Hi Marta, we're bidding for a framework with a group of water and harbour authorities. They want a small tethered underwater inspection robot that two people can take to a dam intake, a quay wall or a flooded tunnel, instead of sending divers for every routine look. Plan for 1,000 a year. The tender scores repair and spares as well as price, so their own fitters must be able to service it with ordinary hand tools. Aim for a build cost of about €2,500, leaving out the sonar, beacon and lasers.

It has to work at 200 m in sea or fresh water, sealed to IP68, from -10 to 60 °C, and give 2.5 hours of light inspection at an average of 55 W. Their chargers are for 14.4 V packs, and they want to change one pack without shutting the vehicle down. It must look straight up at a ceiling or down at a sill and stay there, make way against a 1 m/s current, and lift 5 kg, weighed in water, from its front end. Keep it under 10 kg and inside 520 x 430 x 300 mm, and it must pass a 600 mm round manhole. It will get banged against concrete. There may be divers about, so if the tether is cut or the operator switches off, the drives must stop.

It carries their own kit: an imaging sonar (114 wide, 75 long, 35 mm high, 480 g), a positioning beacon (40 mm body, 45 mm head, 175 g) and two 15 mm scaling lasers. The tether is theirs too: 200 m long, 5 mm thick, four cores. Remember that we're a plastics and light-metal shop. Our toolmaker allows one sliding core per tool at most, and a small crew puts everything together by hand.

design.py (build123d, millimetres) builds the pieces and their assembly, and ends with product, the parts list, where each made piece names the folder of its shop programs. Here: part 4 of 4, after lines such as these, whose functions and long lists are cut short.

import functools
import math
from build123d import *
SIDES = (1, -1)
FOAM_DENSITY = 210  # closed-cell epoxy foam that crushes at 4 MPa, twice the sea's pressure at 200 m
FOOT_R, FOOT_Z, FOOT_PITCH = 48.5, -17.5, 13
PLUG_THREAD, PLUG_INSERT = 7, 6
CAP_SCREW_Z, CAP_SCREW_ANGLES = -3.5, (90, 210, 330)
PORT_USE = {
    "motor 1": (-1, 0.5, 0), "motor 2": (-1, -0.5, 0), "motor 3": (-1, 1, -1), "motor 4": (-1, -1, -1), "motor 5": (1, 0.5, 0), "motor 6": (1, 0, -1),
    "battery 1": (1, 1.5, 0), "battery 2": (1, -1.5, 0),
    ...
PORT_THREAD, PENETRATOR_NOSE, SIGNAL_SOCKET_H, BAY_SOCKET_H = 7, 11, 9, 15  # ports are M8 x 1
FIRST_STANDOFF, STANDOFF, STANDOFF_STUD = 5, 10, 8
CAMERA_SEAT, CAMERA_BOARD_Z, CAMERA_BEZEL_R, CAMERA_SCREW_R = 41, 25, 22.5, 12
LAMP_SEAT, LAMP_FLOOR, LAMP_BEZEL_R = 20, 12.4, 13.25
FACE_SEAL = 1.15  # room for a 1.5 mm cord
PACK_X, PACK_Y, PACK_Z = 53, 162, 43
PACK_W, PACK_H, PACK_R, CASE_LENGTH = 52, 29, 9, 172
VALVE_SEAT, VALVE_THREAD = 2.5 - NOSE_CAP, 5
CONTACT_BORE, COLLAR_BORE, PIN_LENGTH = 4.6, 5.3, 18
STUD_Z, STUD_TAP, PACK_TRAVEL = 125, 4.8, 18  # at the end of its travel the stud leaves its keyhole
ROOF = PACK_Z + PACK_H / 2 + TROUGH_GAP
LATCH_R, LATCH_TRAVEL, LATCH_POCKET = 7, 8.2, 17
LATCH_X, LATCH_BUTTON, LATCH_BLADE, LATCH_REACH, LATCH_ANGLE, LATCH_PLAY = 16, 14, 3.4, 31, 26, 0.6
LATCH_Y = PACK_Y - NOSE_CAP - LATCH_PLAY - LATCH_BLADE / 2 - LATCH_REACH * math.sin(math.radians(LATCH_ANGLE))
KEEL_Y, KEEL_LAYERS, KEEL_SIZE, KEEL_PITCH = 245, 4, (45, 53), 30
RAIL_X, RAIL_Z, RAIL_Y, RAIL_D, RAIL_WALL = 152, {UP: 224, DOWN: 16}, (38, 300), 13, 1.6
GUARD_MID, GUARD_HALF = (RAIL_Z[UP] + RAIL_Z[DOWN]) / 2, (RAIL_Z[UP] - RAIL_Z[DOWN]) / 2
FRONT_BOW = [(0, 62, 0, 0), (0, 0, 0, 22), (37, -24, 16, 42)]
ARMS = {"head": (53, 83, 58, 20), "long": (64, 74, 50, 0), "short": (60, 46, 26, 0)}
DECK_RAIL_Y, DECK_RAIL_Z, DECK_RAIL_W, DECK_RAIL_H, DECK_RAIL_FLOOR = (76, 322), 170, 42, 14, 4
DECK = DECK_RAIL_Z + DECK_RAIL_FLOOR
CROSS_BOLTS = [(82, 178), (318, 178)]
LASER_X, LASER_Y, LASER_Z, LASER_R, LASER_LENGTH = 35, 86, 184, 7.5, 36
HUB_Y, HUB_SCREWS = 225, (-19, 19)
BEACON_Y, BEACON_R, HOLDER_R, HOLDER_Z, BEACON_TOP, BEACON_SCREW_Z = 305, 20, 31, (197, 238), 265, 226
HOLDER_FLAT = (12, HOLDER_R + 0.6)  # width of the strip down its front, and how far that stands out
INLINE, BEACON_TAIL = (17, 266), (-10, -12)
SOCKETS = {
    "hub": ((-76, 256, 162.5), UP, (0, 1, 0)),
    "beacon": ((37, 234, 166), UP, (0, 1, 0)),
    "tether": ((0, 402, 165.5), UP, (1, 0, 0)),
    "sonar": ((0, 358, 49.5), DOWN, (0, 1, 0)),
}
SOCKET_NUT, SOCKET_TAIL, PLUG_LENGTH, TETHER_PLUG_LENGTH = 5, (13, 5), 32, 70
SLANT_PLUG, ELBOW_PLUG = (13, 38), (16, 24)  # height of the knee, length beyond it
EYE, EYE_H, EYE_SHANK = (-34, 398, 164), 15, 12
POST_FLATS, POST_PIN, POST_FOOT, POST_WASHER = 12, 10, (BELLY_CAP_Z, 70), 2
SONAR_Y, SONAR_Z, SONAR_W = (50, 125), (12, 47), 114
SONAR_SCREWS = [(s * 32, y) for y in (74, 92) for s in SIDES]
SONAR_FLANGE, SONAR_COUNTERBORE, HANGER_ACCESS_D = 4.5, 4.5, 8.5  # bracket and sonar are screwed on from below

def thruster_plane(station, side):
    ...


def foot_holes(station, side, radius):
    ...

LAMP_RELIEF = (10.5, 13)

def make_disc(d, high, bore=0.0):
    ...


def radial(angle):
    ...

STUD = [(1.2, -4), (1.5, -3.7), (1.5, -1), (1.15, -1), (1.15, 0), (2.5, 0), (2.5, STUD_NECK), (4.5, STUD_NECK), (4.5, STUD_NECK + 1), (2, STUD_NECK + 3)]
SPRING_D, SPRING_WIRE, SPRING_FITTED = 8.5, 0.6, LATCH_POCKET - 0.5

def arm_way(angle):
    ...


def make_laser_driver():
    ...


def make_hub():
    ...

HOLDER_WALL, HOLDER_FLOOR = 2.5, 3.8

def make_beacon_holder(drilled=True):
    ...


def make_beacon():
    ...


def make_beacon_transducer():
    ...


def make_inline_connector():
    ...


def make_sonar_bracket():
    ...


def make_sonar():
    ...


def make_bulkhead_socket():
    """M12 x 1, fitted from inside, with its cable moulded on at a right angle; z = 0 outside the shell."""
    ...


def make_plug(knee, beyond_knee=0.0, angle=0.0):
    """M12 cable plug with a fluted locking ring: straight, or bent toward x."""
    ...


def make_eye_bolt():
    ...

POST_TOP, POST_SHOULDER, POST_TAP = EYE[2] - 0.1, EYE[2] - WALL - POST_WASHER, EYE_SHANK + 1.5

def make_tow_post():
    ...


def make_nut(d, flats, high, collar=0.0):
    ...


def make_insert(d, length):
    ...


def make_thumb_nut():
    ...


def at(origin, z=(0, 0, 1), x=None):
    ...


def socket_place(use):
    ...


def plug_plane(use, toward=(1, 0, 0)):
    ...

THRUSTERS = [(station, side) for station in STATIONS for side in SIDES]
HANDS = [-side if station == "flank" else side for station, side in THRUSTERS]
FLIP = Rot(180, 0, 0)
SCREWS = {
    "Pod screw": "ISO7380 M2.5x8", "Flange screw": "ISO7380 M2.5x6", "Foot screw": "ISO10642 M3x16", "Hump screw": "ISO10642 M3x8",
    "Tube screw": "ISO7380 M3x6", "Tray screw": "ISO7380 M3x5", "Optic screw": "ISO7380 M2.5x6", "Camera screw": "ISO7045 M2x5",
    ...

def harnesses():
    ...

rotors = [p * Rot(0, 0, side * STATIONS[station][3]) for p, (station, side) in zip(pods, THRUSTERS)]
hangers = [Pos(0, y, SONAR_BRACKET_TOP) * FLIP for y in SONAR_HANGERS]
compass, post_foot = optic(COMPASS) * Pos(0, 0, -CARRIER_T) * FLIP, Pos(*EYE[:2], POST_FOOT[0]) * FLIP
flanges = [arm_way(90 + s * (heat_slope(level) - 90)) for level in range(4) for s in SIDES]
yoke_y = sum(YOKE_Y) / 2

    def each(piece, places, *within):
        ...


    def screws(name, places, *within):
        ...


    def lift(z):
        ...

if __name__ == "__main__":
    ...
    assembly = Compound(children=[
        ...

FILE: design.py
        *screws("Laser screw", [Pos(s * LASER_X, yoke_y, LASER_Z + LASER_R + 3) for s in SIDES]),  # Laser screw
        make_laser_driver(),  # Laser driver-1
        *screws("Cross bolt", [at((-DECK_RAIL_W / 2, *bolt), (-1, 0, 0)) for bolt in CROSS_BOLTS]),  # Cross bolt
        *each(make_thumb_nut(), [at((DECK_RAIL_W / 2, *bolt), (1, 0, 0)) for bolt in CROSS_BOLTS]),  # Thumb nut
        at((2 - DECK_RAIL_W / 2, *CROSS_BOLTS[1]), (1, 0, 0)) * make_disc(6, DECK_RAIL_W - 4, 3.2),  # Rail spacer-1
        Pos(0, HUB_Y, DECK) * make_hub(),  # Expansion hub-1
        *screws("Hub screw", [Pos(0, HUB_Y + y, DECK + 5) for y in HUB_SCREWS]),  # Hub screw
        Pos(0, BEACON_Y) * make_beacon_holder(),  # Beacon holder-1
        *screws("Holder screw", [Pos(0, BEACON_Y, DECK + HOLDER_FLOOR)]),  # Holder screw
        Pos(0, BEACON_Y) * make_beacon(),  # Beacon-1
        Pos(0, BEACON_Y) * make_beacon_transducer(),  # Beacon transducer-1
        *screws("Beacon screw", [at((0, BEACON_Y - HOLDER_FLAT[1] - 0.1, BEACON_SCREW_Z), (0, -1, 0))]),  # Beacon screw
        Pos(*INLINE, HOLDER_Z[0]) * make_inline_connector(),  # Beacon connector-1
        make_sonar_bracket(),  # Sonar bracket-1
        make_sonar(),  # Sonar-1
        *screws("Sonar screw", [Pos(x, y, SONAR_Z[0] + SONAR_COUNTERBORE) * FLIP for x, y in SONAR_SCREWS]),  # Sonar screw
        *each(make_insert(4, 6), hangers),  # Hanger insert
        *screws("Hanger screw", hangers, lift(4)),  # Hanger screw
        *each(make_bulkhead_socket(), map(socket_place, SOCKETS)),  # Bulkhead socket
        *each(make_nut(12, 15, SOCKET_NUT), map(socket_place, SOCKETS)),  # Socket nut
        *each(make_plug(PLUG_LENGTH), [Pos(0, HUB_Y, DECK + 5), plug_plane("beacon").location]),  # Straight plug
        plug_plane("hub").location * make_plug(*SLANT_PLUG, 45),  # Slant plug-1
        plug_plane("sonar", (0, -1, 0)).location * make_plug(*ELBOW_PLUG, 90),  # Elbow plug-1
        plug_plane("tether").location * make_plug(TETHER_PLUG_LENGTH),  # Tether plug-1
        Pos(*EYE) * make_eye_bolt(),  # Tether eye-1
        Pos(*EYE[:2], POST_SHOULDER) * make_disc(20, POST_WASHER, 10.5),  # Eye washer-1
        Pos(*EYE[:2]) * make_tow_post(),  # Tow post-1
        post_foot * make_disc(18, POST_WASHER, 5.5),  # Post washer-1
        *screws("Post screw", [post_foot * lift(POST_WASHER)]),  # Post screw
    ])

    # ------------------------------------------------------------ pieces
    def thread(male, d, pitch, start, end):
        start, end = (p if isinstance(p, tuple) else (0, 0, p) for p in (start, end))
        return {"male": male, "d": d, "pitch": pitch, "from": start, "to": end}

    ALU, SHEET, PROFILE, A4 = "aluminium 6061-T6", "aluminium 5052-H32", "aluminium 6063-T6", "stainless steel 316"
    HULL_GREY, BLACK, COATED, RUBBER = "#565b6c plastic", "#1b1d23 plastic", "#1b1d23 paint", "black rubber"
    ANODISED = "#1b1d23 anodised aluminium"
    made = {
        "Lower shell": ("PC-ABS", "#3c404b plastic"), "Upper shell": ("PC-ABS", HULL_GREY), "Faceplate": ("PC-ABS", "#34353b plastic"),
        **{f"{name} float": ("foam", "#d9c9a3 plastic") for name in ("Lower", "Upper", "Face", "Rail")},
        "Duct": ("PA6-GF30", BLACK), "Motor pod": (ALU, ANODISED), "Pod cap": (ALU, ANODISED), "Bearing carrier": (ALU, "aluminium"),
        "Motor shaft": (A4, "stainless steel"), "Foot plate": (SHEET, "aluminium"), "Tow post": (A4, "stainless steel"),
        "Right propeller": ("PA6-GF30", BLACK), "Left propeller": ("PA6-GF30", BLACK),
        "Pressure tube": (ALU, ANODISED), "End cap": (ALU, ANODISED), "Board tray": (SHEET, "aluminium"),
        **{f"{name} heat plate": ("aluminium 1050-H14", "aluminium") for name in ("Bottom", "Lower", "Upper", "Top")},
        "Heat foil": ("silicone", "grey plastic"), "Wide heat foil": ("silicone", "grey plastic"),
        "Driver board": ("FR4", "green"), "Power board": ("FR4", "green"), "Main board": ("FR4", "green"), "LED board": ("FR4", "white"), "Protection board": ("FR4", "green"),
        "Diffuser": ("acrylic", "#8f9694 plastic"), "Nose carrier": (SHEET, "aluminium"), "Camera housing": (ALU, ANODISED), "Camera bezel": (ALU, ANODISED),
        "Lamp body": (ALU, ANODISED), "Lamp bezel": (ALU, ANODISED), "Reflector": (ALU, "aluminium"),
        "Battery case": (PROFILE, ANODISED), "Battery nose": ("PBT-GF30", BLACK), "Battery plug": ("PBT-GF30", BLACK), "Cell spacer": ("PC V0", "white plastic"), "Cell pad": ("foam", "grey plastic"),
        "Cell bridge": ("nickel silver", "nickel silver"), "Cell tab": ("nickel silver", "nickel silver"), "Cell terminal": ("nickel silver", "nickel silver"),
        "Skid": ("acetal (POM)", BLACK), "Battery stud": (A4, "stainless steel"), "Contact cup": ("PBT-GF30", BLACK), "Contact gasket": ("rubber CR", RUBBER),
        "Latch": ("acetal (POM)", BLACK), "Latch spring": (A4, "stainless steel"), "Belly cap": ("PC-ABS", BLACK), "Trim weight": (A4, "stainless steel"), "Keel weight": (A4, "stainless steel"),
        **{name: (ALU, COATED) for name in ("Right top rail", "Left top rail", "Bottom rail", "Head stay", "Long stay", "Short stay")},
        **{name: (PROFILE, ANODISED) for name in ("Front bow", "Rear bow", "Deck rail", "Sonar bracket")},
        "Stay lug": (SHEET, COATED), "Laser yoke": (ALU, ANODISED), "Rail shoe": ("acetal (POM)", BLACK), "Beacon holder": ("PA6-GF30", BLACK),
    }
    pieces = {name: {"folder": name.lower().replace(" ", "_"), "material": material, "finish": finish} for name, (material, finish) in made.items()}
    pieces["Camera housing"]["threads"] = [thread(True, 42, 1, 33, CAMERA_SEAT - FACE_SEAL)]
    pieces["Camera bezel"]["threads"] = [thread(False, 42, 1, 33.5, CAMERA_SEAT - 1.5)]
    pieces["Lamp body"]["threads"] = [thread(True, 24, 1, LAMP_RELIEF[1], LAMP_SEAT - FACE_SEAL)]
    pieces["Lamp bezel"]["threads"] = [thread(False, 24, 1, 13.5, LAMP_SEAT - 1.5)]
    pieces["Battery stud"]["threads"] = [thread(True, 3, 0.5, STUD[0][1], 0)]
    pieces["Battery case"]["threads"] = [thread(False, 3, 0.5, (0, PACK_H / 2, STUD_Z), (0, PACK_H / 2 - STUD_TAP, STUD_Z))]

    def unit(bought, finish, material, grams, *threads):
        return {"bought": bought, "finish": finish, "material": material, "grams": grams, **({"threads": list(threads)} if threads else {})}

    def mouth(d, z):
        return thread(False, d, 1, z, z - PLUG_THREAD - 0.2)

    MOTOR = "frameless brushless motor 26 x 26, sensorless, 14.4 V 110 W, 380 KV, 0.17 N m"
    BEACON = "USBL acoustic positioning beacon, sealed to 300 m, 10-24 V 2 W"
    PORT = thread(True, 8, 1, 0, -PORT_THREAD)
    RING = thread(False, 12, 1, 0, 8.2)
    pieces |= {name: {"bought": size, "finish": "stainless steel", "material": A4} for name, size in SCREWS.items()}
    pieces |= {name: {"bought": size, "finish": "stainless steel", "material": A4} for name, size in {
        "Drive pin": "ISO2338 2x10", "Shaft nut": "ISO10511 M4", "Latch washer": "ISO7089 M3", "Eye washer": "ISO7089 M10",
        "Front bearing outer ring": "BEARING 686", "Front bearing inner ring": "BEARING 686", "Rear bearing outer ring": "BEARING 695", "Rear bearing inner ring": "BEARING 695",
    }.items()}
    pieces |= {f"{name} O-ring": {"bought": f"ORING {size}", "material": "rubber NBR"} for name, size in {"Pod": "24.5x1.5", "Cap": "81.5x2", "Camera": "33x1.5", "Lamp": "19x1.5", "Contact": "3x1"}.items()}
    pieces |= {
        "Foot insert": {"bought": "INSERT M3x4"},
        **{f"{name} insert": {"bought": "INSERT M4x6"} for name in ("Keel", "Arm", "Deck", "Hanger")},
        "Post washer": unit("large washer ISO 7094 M5, 18 x 2, A4", "stainless steel", A4, 3.7),
        "Pack O-ring": unit("nitrile sealing ring 35 x 1.5, laid oval", RUBBER, "rubber NBR", 0.25),
        "Thumb nut": {"bought": "DIN466 M3", "finish": "#c8642a paint", "material": ALU},
        "Grommet": unit("rubber grommet, cable 5.5, hole 8.4, panel 3", RUBBER, "rubber EPDM", 0.3),
        "Rail grommet": unit("slit rubber grommet, two cables 5.5, hole 20, panel 4", RUBBER, "rubber EPDM", 2.6),
        "Shaft seal": unit("rotary shaft seal 5 x 15 x 4, PTFE lip in FKM, 25 bar", RUBBER, "rubber FKM", 1),
        "Back-up ring": unit("seal back-up ring 5.3 x 15 x 1, A4", "stainless steel", A4, 1.2),
        "Pod socket": unit("subsea flange socket M8 with seal, 3 pins, 8 A, 300 m", BLACK, "PBT-GF30", 3.5, mouth(8, 0)),
        "Motor plug": unit("subsea cable plug M8, 3 pins, 8 A, 300 m", BLACK, "PBT-GF30", 2, thread(True, 8, 1, 0, -PLUG_THREAD)),
        "Signal plug": unit("subsea cable plug M8, 4 pins and screen, 300 m", COATED, ALU, 2.5, thread(True, 8, 1, 0, -PLUG_THREAD)),
        "Bay plug": unit("subsea cable plug M12, 5 pins, 8 A, 300 m", BLACK, "PBT-GF30", 5, thread(True, 12, 1, 0, -PLUG_THREAD)),
        "Relief valve": unit("pressure relief valve M5 with seal, opens at 0.7 bar, 300 m", "stainless steel", A4, 1.4, thread(True, 5, 0.8, 0, -VALVE_THREAD)),
        "Motor stator": unit(MOTOR, "copper", "electrical steel M270-35A", 66),
        "Motor rotor": unit(MOTOR, "steel", "mild steel S235", 24),
        "Motor penetrator": unit("water-blocked cable penetrator M8 x 1 with seal, 3 pins, 8 A, 300 m", "#b3261e paint", ALU, 3, PORT),
        "Bay socket": unit("subsea bulkhead socket M12 on an M8 x 1 stem with seal, 5 pins, 8 A, 300 m", "#b3261e paint", ALU, 5, PORT, mouth(12, BAY_SOCKET_H)),
        "Signal socket": unit("subsea bulkhead socket M8 x 1 with seal, 4 pins and screen, 300 m", "#b3261e paint", ALU, 2.5, PORT, mouth(8, SIGNAL_SOCKET_H)),
        "Optic penetrator": unit("potted cable penetrator M8 x 1 with seal, cable 4, 300 m", "#b3261e paint", ALU, 2.7, PORT),
        "Test plug": unit("vacuum test plug M8 x 1 with seal", "stainless steel", A4, 7, PORT),
        "Depth sensor": unit("depth and temperature sensor MS5837, 30 bar, 3.3 V, M8 x 1 with seal", "stainless steel", A4, 8, PORT),
        "Compass": unit("potted three-axis compass module, I2C, 3.3 V 0.01 W, sealed to 300 m", BLACK, "PBT-GF30", 2.5),
        **{
            name: unit(f"male-female hexagon standoff M3 x {high} + {STANDOFF_STUD}, aluminium", "aluminium", ALU, grams, thread(False, 3, 0.5, 0, depth), thread(True, 3, 0.5, high, high + STANDOFF_STUD))
            for name, high, depth, grams in (("Short standoff", FIRST_STANDOFF, 4, 0.45), ("Standoff", STANDOFF, 6, 0.75))
        },
        "Gap pad": unit("soft thermal gap pad 70 x 8 x 1.5, 3 W/mK, film on one face", "#7f9fbf plastic", "silicone", 2.5),
        "Stack buffer": unit("rubber buffer 10 x 16 with M3 female insert", RUBBER, "rubber NR", 2.1, thread(False, 3, 0.5, 0, 6)),
        "Rail spacer": unit("nylon round spacer M3 x 38, plain, outside 6", BLACK, "PA6", 0.9),
        "Bus header": unit("stack-through header 2 x 15, 2.54 mm, 3 A a pin", "black plastic", "PBT-GF30", 4),
        "Bus socket": unit("raised socket strip 2 x 15, 2.54 mm, solder tails, 3 A a pin", "black plastic", "PBT-GF30", 3.7),
        "Leak probe": unit("gilded pin header 1 x 2, 2.54 mm, pins 21 long", "gold", "brass C260", 0.2),
        "Faceplate spacer": unit("aluminium round spacer M3 x 30, plain, outside 6", "aluminium", ALU, 1.6),
        "Camera module": unit("4K camera module, 1/1.8 inch 12 MP, M12 lens 176 degrees, USB, 5 V 1.5 W", "#101116 plastic", "ABS", 12),
        "Dome window": unit("flanged glass dome 32, BK7", "clear", "glass", 13),
        "Lamp window": unit("toughened glass disc 22.5 x 3", "clear", "glass", 3),
        "LED emitter": unit("COB LED 12 V 12 W, 2000 lm, 5500 K", "#f0b95a plastic", "silicone", 0.3),
        "Cell": unit("lithium-ion cell 21700, 3.6 V 5.8 Ah, 9 A", "#3f7fbf plastic", "mild steel S235", 72),
        "Cell sleeve": unit("insulating PET film sleeve, 0.15 thick", "white plastic", "PET", 3.8),
        "Contact socket": unit("gilded board-mount socket contact 3 mm, closed, grooved for a seal, 25 A", "gold", "brass C360", 2),
        "Contact pin": unit("gilded bullet contact 3 mm, 25 A", "gold", "brass C360", 1),
        "Bumper": unit("screw-on rubber buffer 11 x 9.5 with steel bush", RUBBER, "rubber EPDM", 0.8),
        "Top wrap": unit("adhesive rubber tape, wound 80 long", RUBBER, "rubber EPDM", 4),

        "Bottom wrap": unit("adhesive rubber tape, wound 18 long", RUBBER, "rubber EPDM", 1.4),
        "Laser": unit("underwater dot laser 660 nm, sealed, 5 V 0.3 W", COATED, ALU, 12),
        "Laser driver": unit("potted laser scaler driver, sealed, 10-24 V 1 W", BLACK, "PBT-GF30", 8),
        "Expansion hub": unit("potted accessory hub, sealed, M12, 10-24 V 1 W", BLACK, "PBT-GF30", 14, thread(True, 12, 1, 5, 13)),
        "Beacon": unit(BEACON, "#2553a8 paint", ALU, 120, thread(False, 3, 0.5, (0, -BEACON_R, BEACON_SCREW_Z), (0, 7 - BEACON_R, BEACON_SCREW_Z))),
        "Beacon transducer": unit(BEACON, BLACK, "TPU", 55),
        "Beacon connector": unit("wet-mate inline connector pair, 4 pins", BLACK, "PBT-GF30", 12),
        "Sonar": unit("multibeam imaging sonar, sealed to 300 m, 10-24 V 10 W", COATED, ALU, 480),
        "Bulkhead socket": unit("subsea bulkhead socket M12 x 1, 4 pins, angled tail", "stainless steel", A4, 14, thread(True, 12, 1, -1, SOCKET_NUT + 8)),
        "Socket nut": unit("panel nut M12 x 1", "stainless steel", A4, 3, thread(False, 12, 1, 0, SOCKET_NUT)),
        "Straight plug": unit("subsea cable plug M12, 4 pins, straight", BLACK, "PBT-GF30", 7, RING),
        "Slant plug": unit("subsea cable plug M12, 4 pins, 45 degrees", BLACK, "PBT-GF30", 10, RING),
        "Elbow plug": unit("subsea cable plug M12, 4 pins, angled", BLACK, "PBT-GF30", 9, RING),
        "Tether plug": unit("subsea tether plug M12, 4 pins", "stainless steel", A4, 28, RING),
        "Tether eye": unit("eye bolt M5, stainless A4", "stainless steel", A4, 14, thread(True, 5, 0.8, 0, -EYE_SHANK)),
    }

    # ------------------------------------------------------------ bodies, joins and joints
    def one(k, *names):
        return [f"{name}-{k}" for name in names]

    def some(name, count, k=1):
        """The k-th set of so many copies."""
        return [f"{name}-{(k - 1) * count + n}" for n in range(1, count + 1)]

    def put(copies, way=None, travel=30, **more):
        return {"put": [copies] if isinstance(copies, str) else copies, **({"from": tuple(way), "travel": travel} if way else {}), **more}

    def group(name, first, *steps):
        return {"group": name, "steps": [put(first), *steps]}

    X, Y, Z = Vector(1, 0, 0), Vector(0, 1, 0), Vector(0, 0, 1)
    bodies, joins, joints, drives, stops, springs, order, mount = {"hull": ["Lower shell-1"]}, [], [], [], [], [], [], {}

    for k, (station, side) in enumerate(THRUSTERS, 1):
        plane, word = thruster_plane(station, side), {1: "right", -1: "left"}
        name, axis, propeller = f"{word[side]} {station} thruster", plane.z_dir, f"{word[HANDS[k - 1]].title()} propeller-{(k + 1) // 2}"
        bodies[f"rotor {k}"] = [propeller, *one(k, "Motor shaft", "Motor rotor", "Front bearing inner ring", "Rear bearing inner ring", "Drive pin", "Shaft nut")]
        joints.append({"name": name, "type": "hinge", "on": "hull", "moves": f"rotor {k}", "at": tuple(plane.origin), "axis": tuple(axis)})
        # The speed is the motor's at rated torque; at a standstill in water the propeller takes that torque at 3,400 rpm (28 N), and the peak at 4,500 (49 N)
        drives.append({"joint": name, "by": one(k, "Motor stator", "Motor rotor"), "rated": 0.17, "peak": 0.3, "speed": 27000})
        # Inner rings (j5), drive pin (m6) and the seal's rubber rim are drawn at nominal size; the knurled inserts are set hot
        joins += [[*one(k, a, b), how] for a, b, how in [
            ("Motor stator", "Motor pod", "glue"), ("Motor rotor", "Motor shaft", "glue"), ("Bearing carrier", "Motor pod", "glue"),
            ("Front bearing outer ring", "Motor pod", "glue"), ("Rear bearing outer ring", "Bearing carrier", "glue"),
            ("Front bearing inner ring", "Motor shaft", "press"), ("Rear bearing inner ring", "Motor shaft", "press"), ("Drive pin", "Motor shaft", "press"),
        ]] + [[seal, f"Motor pod-{k}", "press"] for seal in some("Shaft seal", 2, k)]
        ducted = [put(f"@motor {k}", -axis, 115), *[put(screw, plane.y_dir * s, 40) for screw, s in zip(some("Pod screw", 2, k), SIDES)]]
        foot, nut = plane.x_dir, put(f"Shaft nut-{k}", -axis, 10)
        if station == "head":
            joins += [[insert, f"Duct-{k}", "press"] for insert in some("Foot insert", 2, k)]
            ducted = [put(some("Foot insert", 2, k), foot), *ducted, put(propeller, -axis), nut]
            mount[k] = [put(f"@thruster {k}", path=[tuple(foot * -5), tuple(axis * -130)]), put(some("Hump screw", 2, k), foot)]
        else:
            joins.append([f"Foot plate-{k - 2}", "Lower shell-1" if station == "flank" else "Upper shell-1", "glue"])
            mount[k] = [
                put(f"Foot plate-{k - 2}", foot, 60), put(f"@thruster {k}", -foot, 80), put(some("Foot screw", 2, k - 2), -foot_holes(station, side, FOOT_R)[0][1], 110),
                put(propeller, path=[tuple(axis * -17), tuple(foot * -90)]), nut,
            ]
        order += [
            group(
                f"armature {k}", f"Motor shaft-{k}", put(f"Motor rotor-{k}", axis, 40),
                put(one(k, "Front bearing outer ring", "Front bearing inner ring"), -axis, 40), put(one(k, "Rear bearing outer ring", "Rear bearing inner ring"), axis),
            ),
            group(f"pod cap {k}", f"Pod cap-{k}", put(f"Pod O-ring-{k}", -axis, 10)),
            group(
                f"motor {k}", f"Motor pod-{k}",
                put(f"Motor stator-{k}", axis, 60), put(f"@armature {k}", axis, 90), put(f"Bearing carrier-{k}", axis),
                put(f"@pod cap {k}", axis), put(f"Pod socket-{k}", axis, 14), put(some("Flange screw", 2, k), axis),
                put(f"Shaft seal-{2 * k}", -axis), put(f"Back-up ring-{k}", -axis), put(f"Shaft seal-{2 * k - 1}", -axis), put(f"Drive pin-{k}", rotors[k - 1].x_axis.direction),
            ),
            group(f"thruster {k}", f"Duct-{k}", *ducted),
        ]

    for k, (side, hand) in enumerate(zip(SIDES, ("right", "left")), 1):
        pack, latch, x = f"{hand} battery", f"{hand} latch", side * LATCH_X
        cells, tabs, terminals, sockets = some("Cell", 4, k), some("Cell tab", 2, k), some("Cell terminal", 2, k), some("Contact socket", 5, k)
        bodies[pack] = [
            *one(k, "Battery case", "Battery nose", "Battery plug", "Cell sleeve", "Cell pad", "Cell bridge", "Cell spacer", "Protection board", "Battery stud", "Relief valve"),
            *cells, *tabs, *terminals, *sockets, *some("Contact O-ring", 5, k), *some("Pack O-ring", 2, k), *some("Pack screw", 2, k), *some("Skid", 2, k), *some("Skid screw", 6, k),
        ]
        bodies[latch] = one(k, "Latch", "Latch washer", "Latch screw")
        # At the end of its slide a pack's stud leaves the keyhole, and the pack comes down into the hand
        joints += [
            {"name": latch, "type": "slide", "on": "hull", "moves": latch, "at": (x, LATCH_Y, ROOF), "axis": (0, 0, 1), "range": [0, LATCH_TRAVEL]},
            {"name": pack, "type": "slide", "on": "hull", "moves": pack, "at": (side * PACK_X, PACK_Y + STUD_Z, PACK_Z), "axis": (0, -1, 0), "range": [0, PACK_TRAVEL], "after": {latch: LATCH_TRAVEL}},
        ]
        stops += [
            {"joint": latch, "at": 0, "between": [f"Latch washer-{k}", "Lower shell-1"]},
            {"joint": latch, "at": LATCH_TRAVEL, "between": [f"Latch-{k}", "Lower shell-1"]},
            {"joint": pack, "at": 0, "between": one(k, "Battery plug", "Contact cup")},
            {"joint": pack, "at": PACK_TRAVEL, "between": [f"Battery stud-{k}", "Lower shell-1"]},
        ]
        springs.append({"copy": f"Latch spring-{k}", "from": ["hull", (x, LATCH_Y, ROOF + LATCH_POCKET)], "to": [latch, (x, LATCH_Y, ROOF + LATCH_POCKET - SPRING_FITTED)]})
        joins += [[strip, cell, "weld"] for strip, cell in [*zip([f"Cell bridge-{k}"] * 2, cells), *zip(tabs * 2, cells), *zip(terminals, cells[2:])]]
        joins += [[socket, f"Protection board-{k}", "solder"] for socket in sockets] + [[pin, f"Contact cup-{k}", "glue"] for pin in some("Contact pin", 5, k)]
        joins += [[socket, f"Battery plug-{k}", "glue"] for socket in sockets]
        joins.append([*one(k, "Contact gasket", "Contact cup"), "glue"])
        order += [
            group(f"protector {k}", f"Protection board-{k}", put(sockets, Y), put(some("Contact O-ring", 5, k), Y, 15)),
            group(
                f"cells {k}", f"Cell bridge-{k}", put(cells[:2], Y), put(tabs, Y), put(cells[2:], Y), put(terminals, Y),
                put(f"Cell spacer-{k}", Y), put(f"@protector {k}", Y),
            ),
            group(f"front cap {k}", f"Battery nose-{k}", put(f"Pack O-ring-{2 * k - 1}", Y, 10)),
            group(f"rear cap {k}", f"Battery plug-{k}", put(f"Pack O-ring-{2 * k}", -Y, 10)),
            group(
                f"pack {k}", f"Battery case-{k}", put(f"@front cap {k}", -Y), put(f"Cell sleeve-{k}", Y, 175), put(f"Cell pad-{k}", Y, 175), put(f"@cells {k}", Y, 175),
                put(f"@rear cap {k}", Y, 45), put(some("Pack screw", 2, k), -Z), put(f"Relief valve-{k}", -Y),
                put(some("Skid", 2, k), -Z), put(some("Skid screw", 6, k), -Z), put(f"Battery stud-{k}", Z),
            ),
            group(f"cup {k}", f"Contact cup-{k}", put(some("Contact pin", 5, k), path=[(0, PIN_LENGTH + 0.5, 0), (0, 0, 30)]), put(f"Contact gasket-{k}", -Y)),
        ]

    boards = ["Driver board-1", "Power board-1", "Driver board-2", "Main board-1"]
    plates = [f"{name} heat plate-1" for name in ("Bottom", "Lower", "Upper", "Top")]
    foils = ["Heat foil-1", "Wide heat foil-1", "Heat foil-2", "Heat foil-3"]
    for k, (board, header, foil, plate) in enumerate(zip(boards, ["Bus socket-1", *some("Bus header", 3)], foils, plates), 1):
        probes, pads = some("Leak probe", 2) * (k == 1), some("Gap pad", 2, k)
        joins += [[part, board, "solder"] for part in (header, *probes)] + [[foil, board, "glue"]] + [[part, plate, "glue"] for part in (foil, *pads)]
        order.append(group(f"level {k}", board, put(header, Z), *[put(part, -Z) for part in (*probes, foil, plate)], *map(put, pads, flanges[2 * k - 2 :])))
    joins += [[*one(k, "LED emitter", "LED board"), "solder"] for k in range(1, 5)] + [[*one(k, "LED board", "Lamp body"), "glue"] for k in range(1, 5)]
    joins += [[diffuser, "Faceplate-1", "glue"] for diffuser in some("Diffuser", 2)]
    # Grommets are buttoned into their holes, and hold by their lips
    joins.append(["Rail grommet-1", "Deck rail-1", "press"])
    inserts = {"Upper shell-1": some("Arm insert", 4) + some("Deck insert", 3), "Lower shell-1": some("Arm insert", 4, 2) + some("Hanger insert", 2) + some("Keel insert", 2)}
    joins += [[insert, shell, "press"] for shell in inserts for insert in inserts[shell]]
    joins.append(["Beacon connector-1", "Beacon holder-1", "clamp"])
    guards = {
        "right top": ("Right top rail-1", "Head stay-1", "Long stay-1", "Top wrap-1"), "left top": ("Left top rail-1", "Head stay-2", "Long stay-2", "Top wrap-2"),
        "right bottom": ("Bottom rail-1", "Long stay-3", "Short stay-1", "Bottom wrap-1"), "left bottom": ("Bottom rail-2", "Long stay-4", "Short stay-2", "Bottom wrap-2"),
    }
    for (name, (rail, front, rear, wrap)), side, k in zip(guards.items(), SIDES * 2, (1, 2, 5, 6)):
        slope, ears = arm_way(ARMS["head"][3] * front.startswith("Head")), [f"Stay lug-{k}", f"Stay lug-{k + 2}"]
        joins += [[a, b, "weld"] for a, b in zip((front, rear, *ears), (rail, rail, front, rear))] + [[wrap, rail, "glue"]]
        order.append(group(f"{name} guard", rail, put(front, (-side * slope.X, 0, -slope.Z)), put(rear, X * -side), put(ears, -Z if "top" in name else Z), put(wrap, in_place="wound")))

    # ------------------------------------------------------------ order of assembly
    def fittings(end):
        copies = some("Motor penetrator", 6) + some("Bay socket", 2) + some("Signal socket", 10) + one(1, "Test plug", "Depth sensor")
        return [copy for copy, (cap, _, _) in zip(copies, PORT_USE.values()) if cap == end]

    order += [group(f"lid {k}", f"End cap-{k}", *[put(ring, Y * -end) for ring in some("Cap O-ring", 2, k)], put(fittings(end), Y * end)) for k, end in ((1, -1), (2, 1))]
    order += [group(f"light {k}", f"LED board-{k}", put(f"LED emitter-{k}", -Y)) for k in range(1, 5)] + [group("sensor", "Camera module-1")]
    order += [
        group(
            f"lamp {k}", f"Lamp body-{k}", put(f"Optic penetrator-{k}", Y), put(f"@light {k}", -Y),
            *[put(copy, -Y) for copy in one(k, "Reflector", "Lamp O-ring", "Lamp window", "Lamp bezel")],
        )
        for k in range(1, 5)
    ]
    order += [
        group(
            "housing", "@lid 2", put("Board tray-1", -Y), put(some("Tray screw", 2, 3), -Y), put(some("Short standoff", 4), Z), put(some("Tray screw", 4), -Z),
            *[step for k in (1, 2, 3) for step in (put(f"@level {k}", Z), put(some("Standoff", 4, k), Z))], put("@level 4", Z), put(some("Stack buffer", 4), Z),
            put("Pressure tube-1", -Y, 200), put("@lid 1", -Y),
            *[put(f"Tube screw-{3 * n + k}", (-end * radial(a).X, 0, radial(a).Y)) for n, end in enumerate((-1, 1)) for k, a in enumerate(CAP_SCREW_ANGLES, 1)],
        ),
        group(
            "camera", "Camera housing-1", put("Optic penetrator-5", Y), put("@sensor", -Y), put(some("Camera screw", 2), -Y),
            *[put(copy, -Y) for copy in one(1, "Camera O-ring", "Dome window", "Camera bezel")],
        ),
        group("face", "Faceplate-1", put(some("Diffuser", 2), -Y)),
        group(
            "nose", "Nose carrier-1", put("Face float-1", -Y), put("@camera", -Y, 50), *[put(f"@lamp {k}", -Y, 50) for k in range(1, 5)], put(some("Optic screw", 10), Y),
            put(some("Faceplate spacer", 4), -Y, 35), put("@face", -Y, 50), put(some("Faceplate screw", 4), Y, 50), put("Compass-1", Y), put(some("Compass screw", 2), Y),
        ),
        group("lasers", "Laser yoke-1", put(some("Laser", 2), -Y, 45), put(some("Laser screw", 2), Z)),
        group(
            "deck", "Deck rail-1", put("Rail spacer-1", Y), put("Cross bolt-2", -X, 60), put("Thumb nut-2", X), put("Beacon holder-1", Z), put("Holder screw-1", Z, 80),
            put(one(1, "Beacon", "Beacon transducer"), Z, 50), put("Beacon screw-1", -Y), put("Beacon connector-1", Z),
        ),
        group(
            "top", "Upper shell-1", put(inserts["Upper shell-1"], Z), *mount[1], *mount[2], *mount[5], *mount[6],
            put("@right top guard", Z), put("@left top guard", Z), put(some("Arm screw", 4), Z),
            put(some("Bulkhead socket", 3), -Z, 60), put(some("Socket nut", 3), Z), put("Eye washer-1", -Z, 50), put("Tow post-1", -Z, 50), put("Tether eye-1", Z),
            put("Rail shoe-1", Z), put("@deck", Z), put(["Shoe screw-1", *some("Deck screw", 2)], Z),
            put("Laser driver-1", -Y), put("Cross bolt-1", -X, 60), put("Thumb nut-1", X), put("Expansion hub-1", Z), put(some("Hub screw", 2), Z), put("@lasers", Z), put("Yoke screw-1", Z),
        ),
        put("Lower shell-1"), put(inserts["Lower shell-1"], -Z), *mount[3], *mount[4],
        put("@right bottom guard", -Z, 90), put("@left bottom guard", -Z, 90), put(some("Arm screw", 4, 2), -Z),
        put(some("Latch spring", 2), -Z, 40), put(some("Latch", 2), -Z, 40), put(some("Latch washer", 2), Z, 60), put(some("Latch screw", 2), Z, 70),
        put("@cup 1", -Z), put("@cup 2", -Z), put(some("Cup screw", 4), Z, 80), put("Bulkhead socket-4", Z, 100), put("Socket nut-4", -Z),
        put("Sonar bracket-1", -Z), put(some("Hanger screw", 2), -Z), put("Sonar-1", -Z), put(some("Sonar screw", 4), -Z, 45),
        put("Lower float-1", Z, 90), put("@housing", Z, 70), put("@nose", Z, 60), put(some("Grommet", 4), Z),
        put("Signal plug-10", -Y, 14), put(some("Signal plug", 5), -Y, 14), put([*some("Bay plug", 2), "Signal plug-9"], Y, 14), put("Upper float-1", Z, 50),
        put(some("Signal plug", 8)[5:], Y, 14), put("@top", Z, 120), put(some("Shell screw", 10), -Z, 100), put("Rail grommet-1", Z),
        put("Post washer-1", -Z), put("Post screw-1", -Z),
        *[put(f"Motor plug-{k}", thruster_plane(*thruster).z_dir, 14) for k, thruster in enumerate(THRUSTERS, 1)],
        put(some("Rail float", 2), -Y, 250), put(some("Front bow", 2), -Y), *[put(bow, path=[(0, 17, 0), (s * 80, 0, 0)]) for bow, s in zip(some("Rear bow", 2), SIDES)],
        put(some("Bumper", 4), Z), put(some("Bumper", 4, 2), -Z), put(some("Bow screw", 2) + some("Bumper screw", 2) + some("Joint screw", 2), Z), put(some("Bumper screw", 6)[2:], -Z),
        put("Trim weight-1", -Z), put("Trim weight-2", -Z), put("Belly cap-1", -Z), put("Belly screw-1", -Z),
        *[put(weight, -Z) for weight in some("Keel weight", KEEL_LAYERS)], put(some("Keel screw", 2), -Z),
        put([*some("Straight plug", 2), "Slant plug-1", "Tether plug-1"], Z), put("Elbow plug-1", -Z),
        *[put(f"@pack {k}", path=[(0, -PACK_TRAVEL, 0), (0, 0, -60)], aside={copy: (0, 0, LATCH_TRAVEL) for copy in one(k, "Latch", "Latch washer", "Latch screw")}) for k in (1, 2)],
    ]

    def thrust(*turns):
        """Turns so far, counted in the sense that pulls toward the pod."""
        return {drive["joint"]: 360 * n * hand for drive, n, hand in zip(drives, turns, HANDS)}

    product = {
        "name": "Compact underwater inspection ROV",
        "yearly": 1000,
        "pieces": pieces,
        "bodies": bodies,
        "joins": joins,
        "joints": joints,
        "drives": drives,  # together about 80 N of surge on two packs and 40 N of heave, but only 6 N of sway without roll
        "stops": stops,
        "springs": springs,
        # 5 kg in all, on a sling from the middle of both front hoops
        "tools": [{"on": f"Front bow-{k}", "at": (s * (RAIL_X + FRONT_BOW[2][0]), FRONT_BOW[2][1], GUARD_MID), "payload_kg": 2.5} for k, s in enumerate(SIDES, 1)],
        "balances": True,  # it swims, level and just buoyant: in the sea with its keel weights, in fresh water without them
        "order": order,
        "harnesses": harnesses(),
        "show": [
            {"move": thrust(-2, -2, 0, 0, 0, 0), "seconds": 1.2, "steady": True},
            {"light": True, "seconds": 0.5},
            {"move": thrust(-3, -3, 4, 4, 4, 4), "seconds": 1.8, "steady": True},
            {"move": thrust(-2, -4, 7, 1, 7, 1), "seconds": 1.4, "steady": True},
            {"move": thrust(-4, -2, 11, -3, 4, 4), "seconds": 1.4, "steady": True},
        ],
        "spec": {
            "grams": 7470,
            "depth_m": 200, "volts": 14.4, "watts": 55, "run_hours": 2.5, "ip": 68, "celsius": [-10, 60], "rpm": 4500, "float_kg_m3": FOAM_DENSITY,
        },
    }
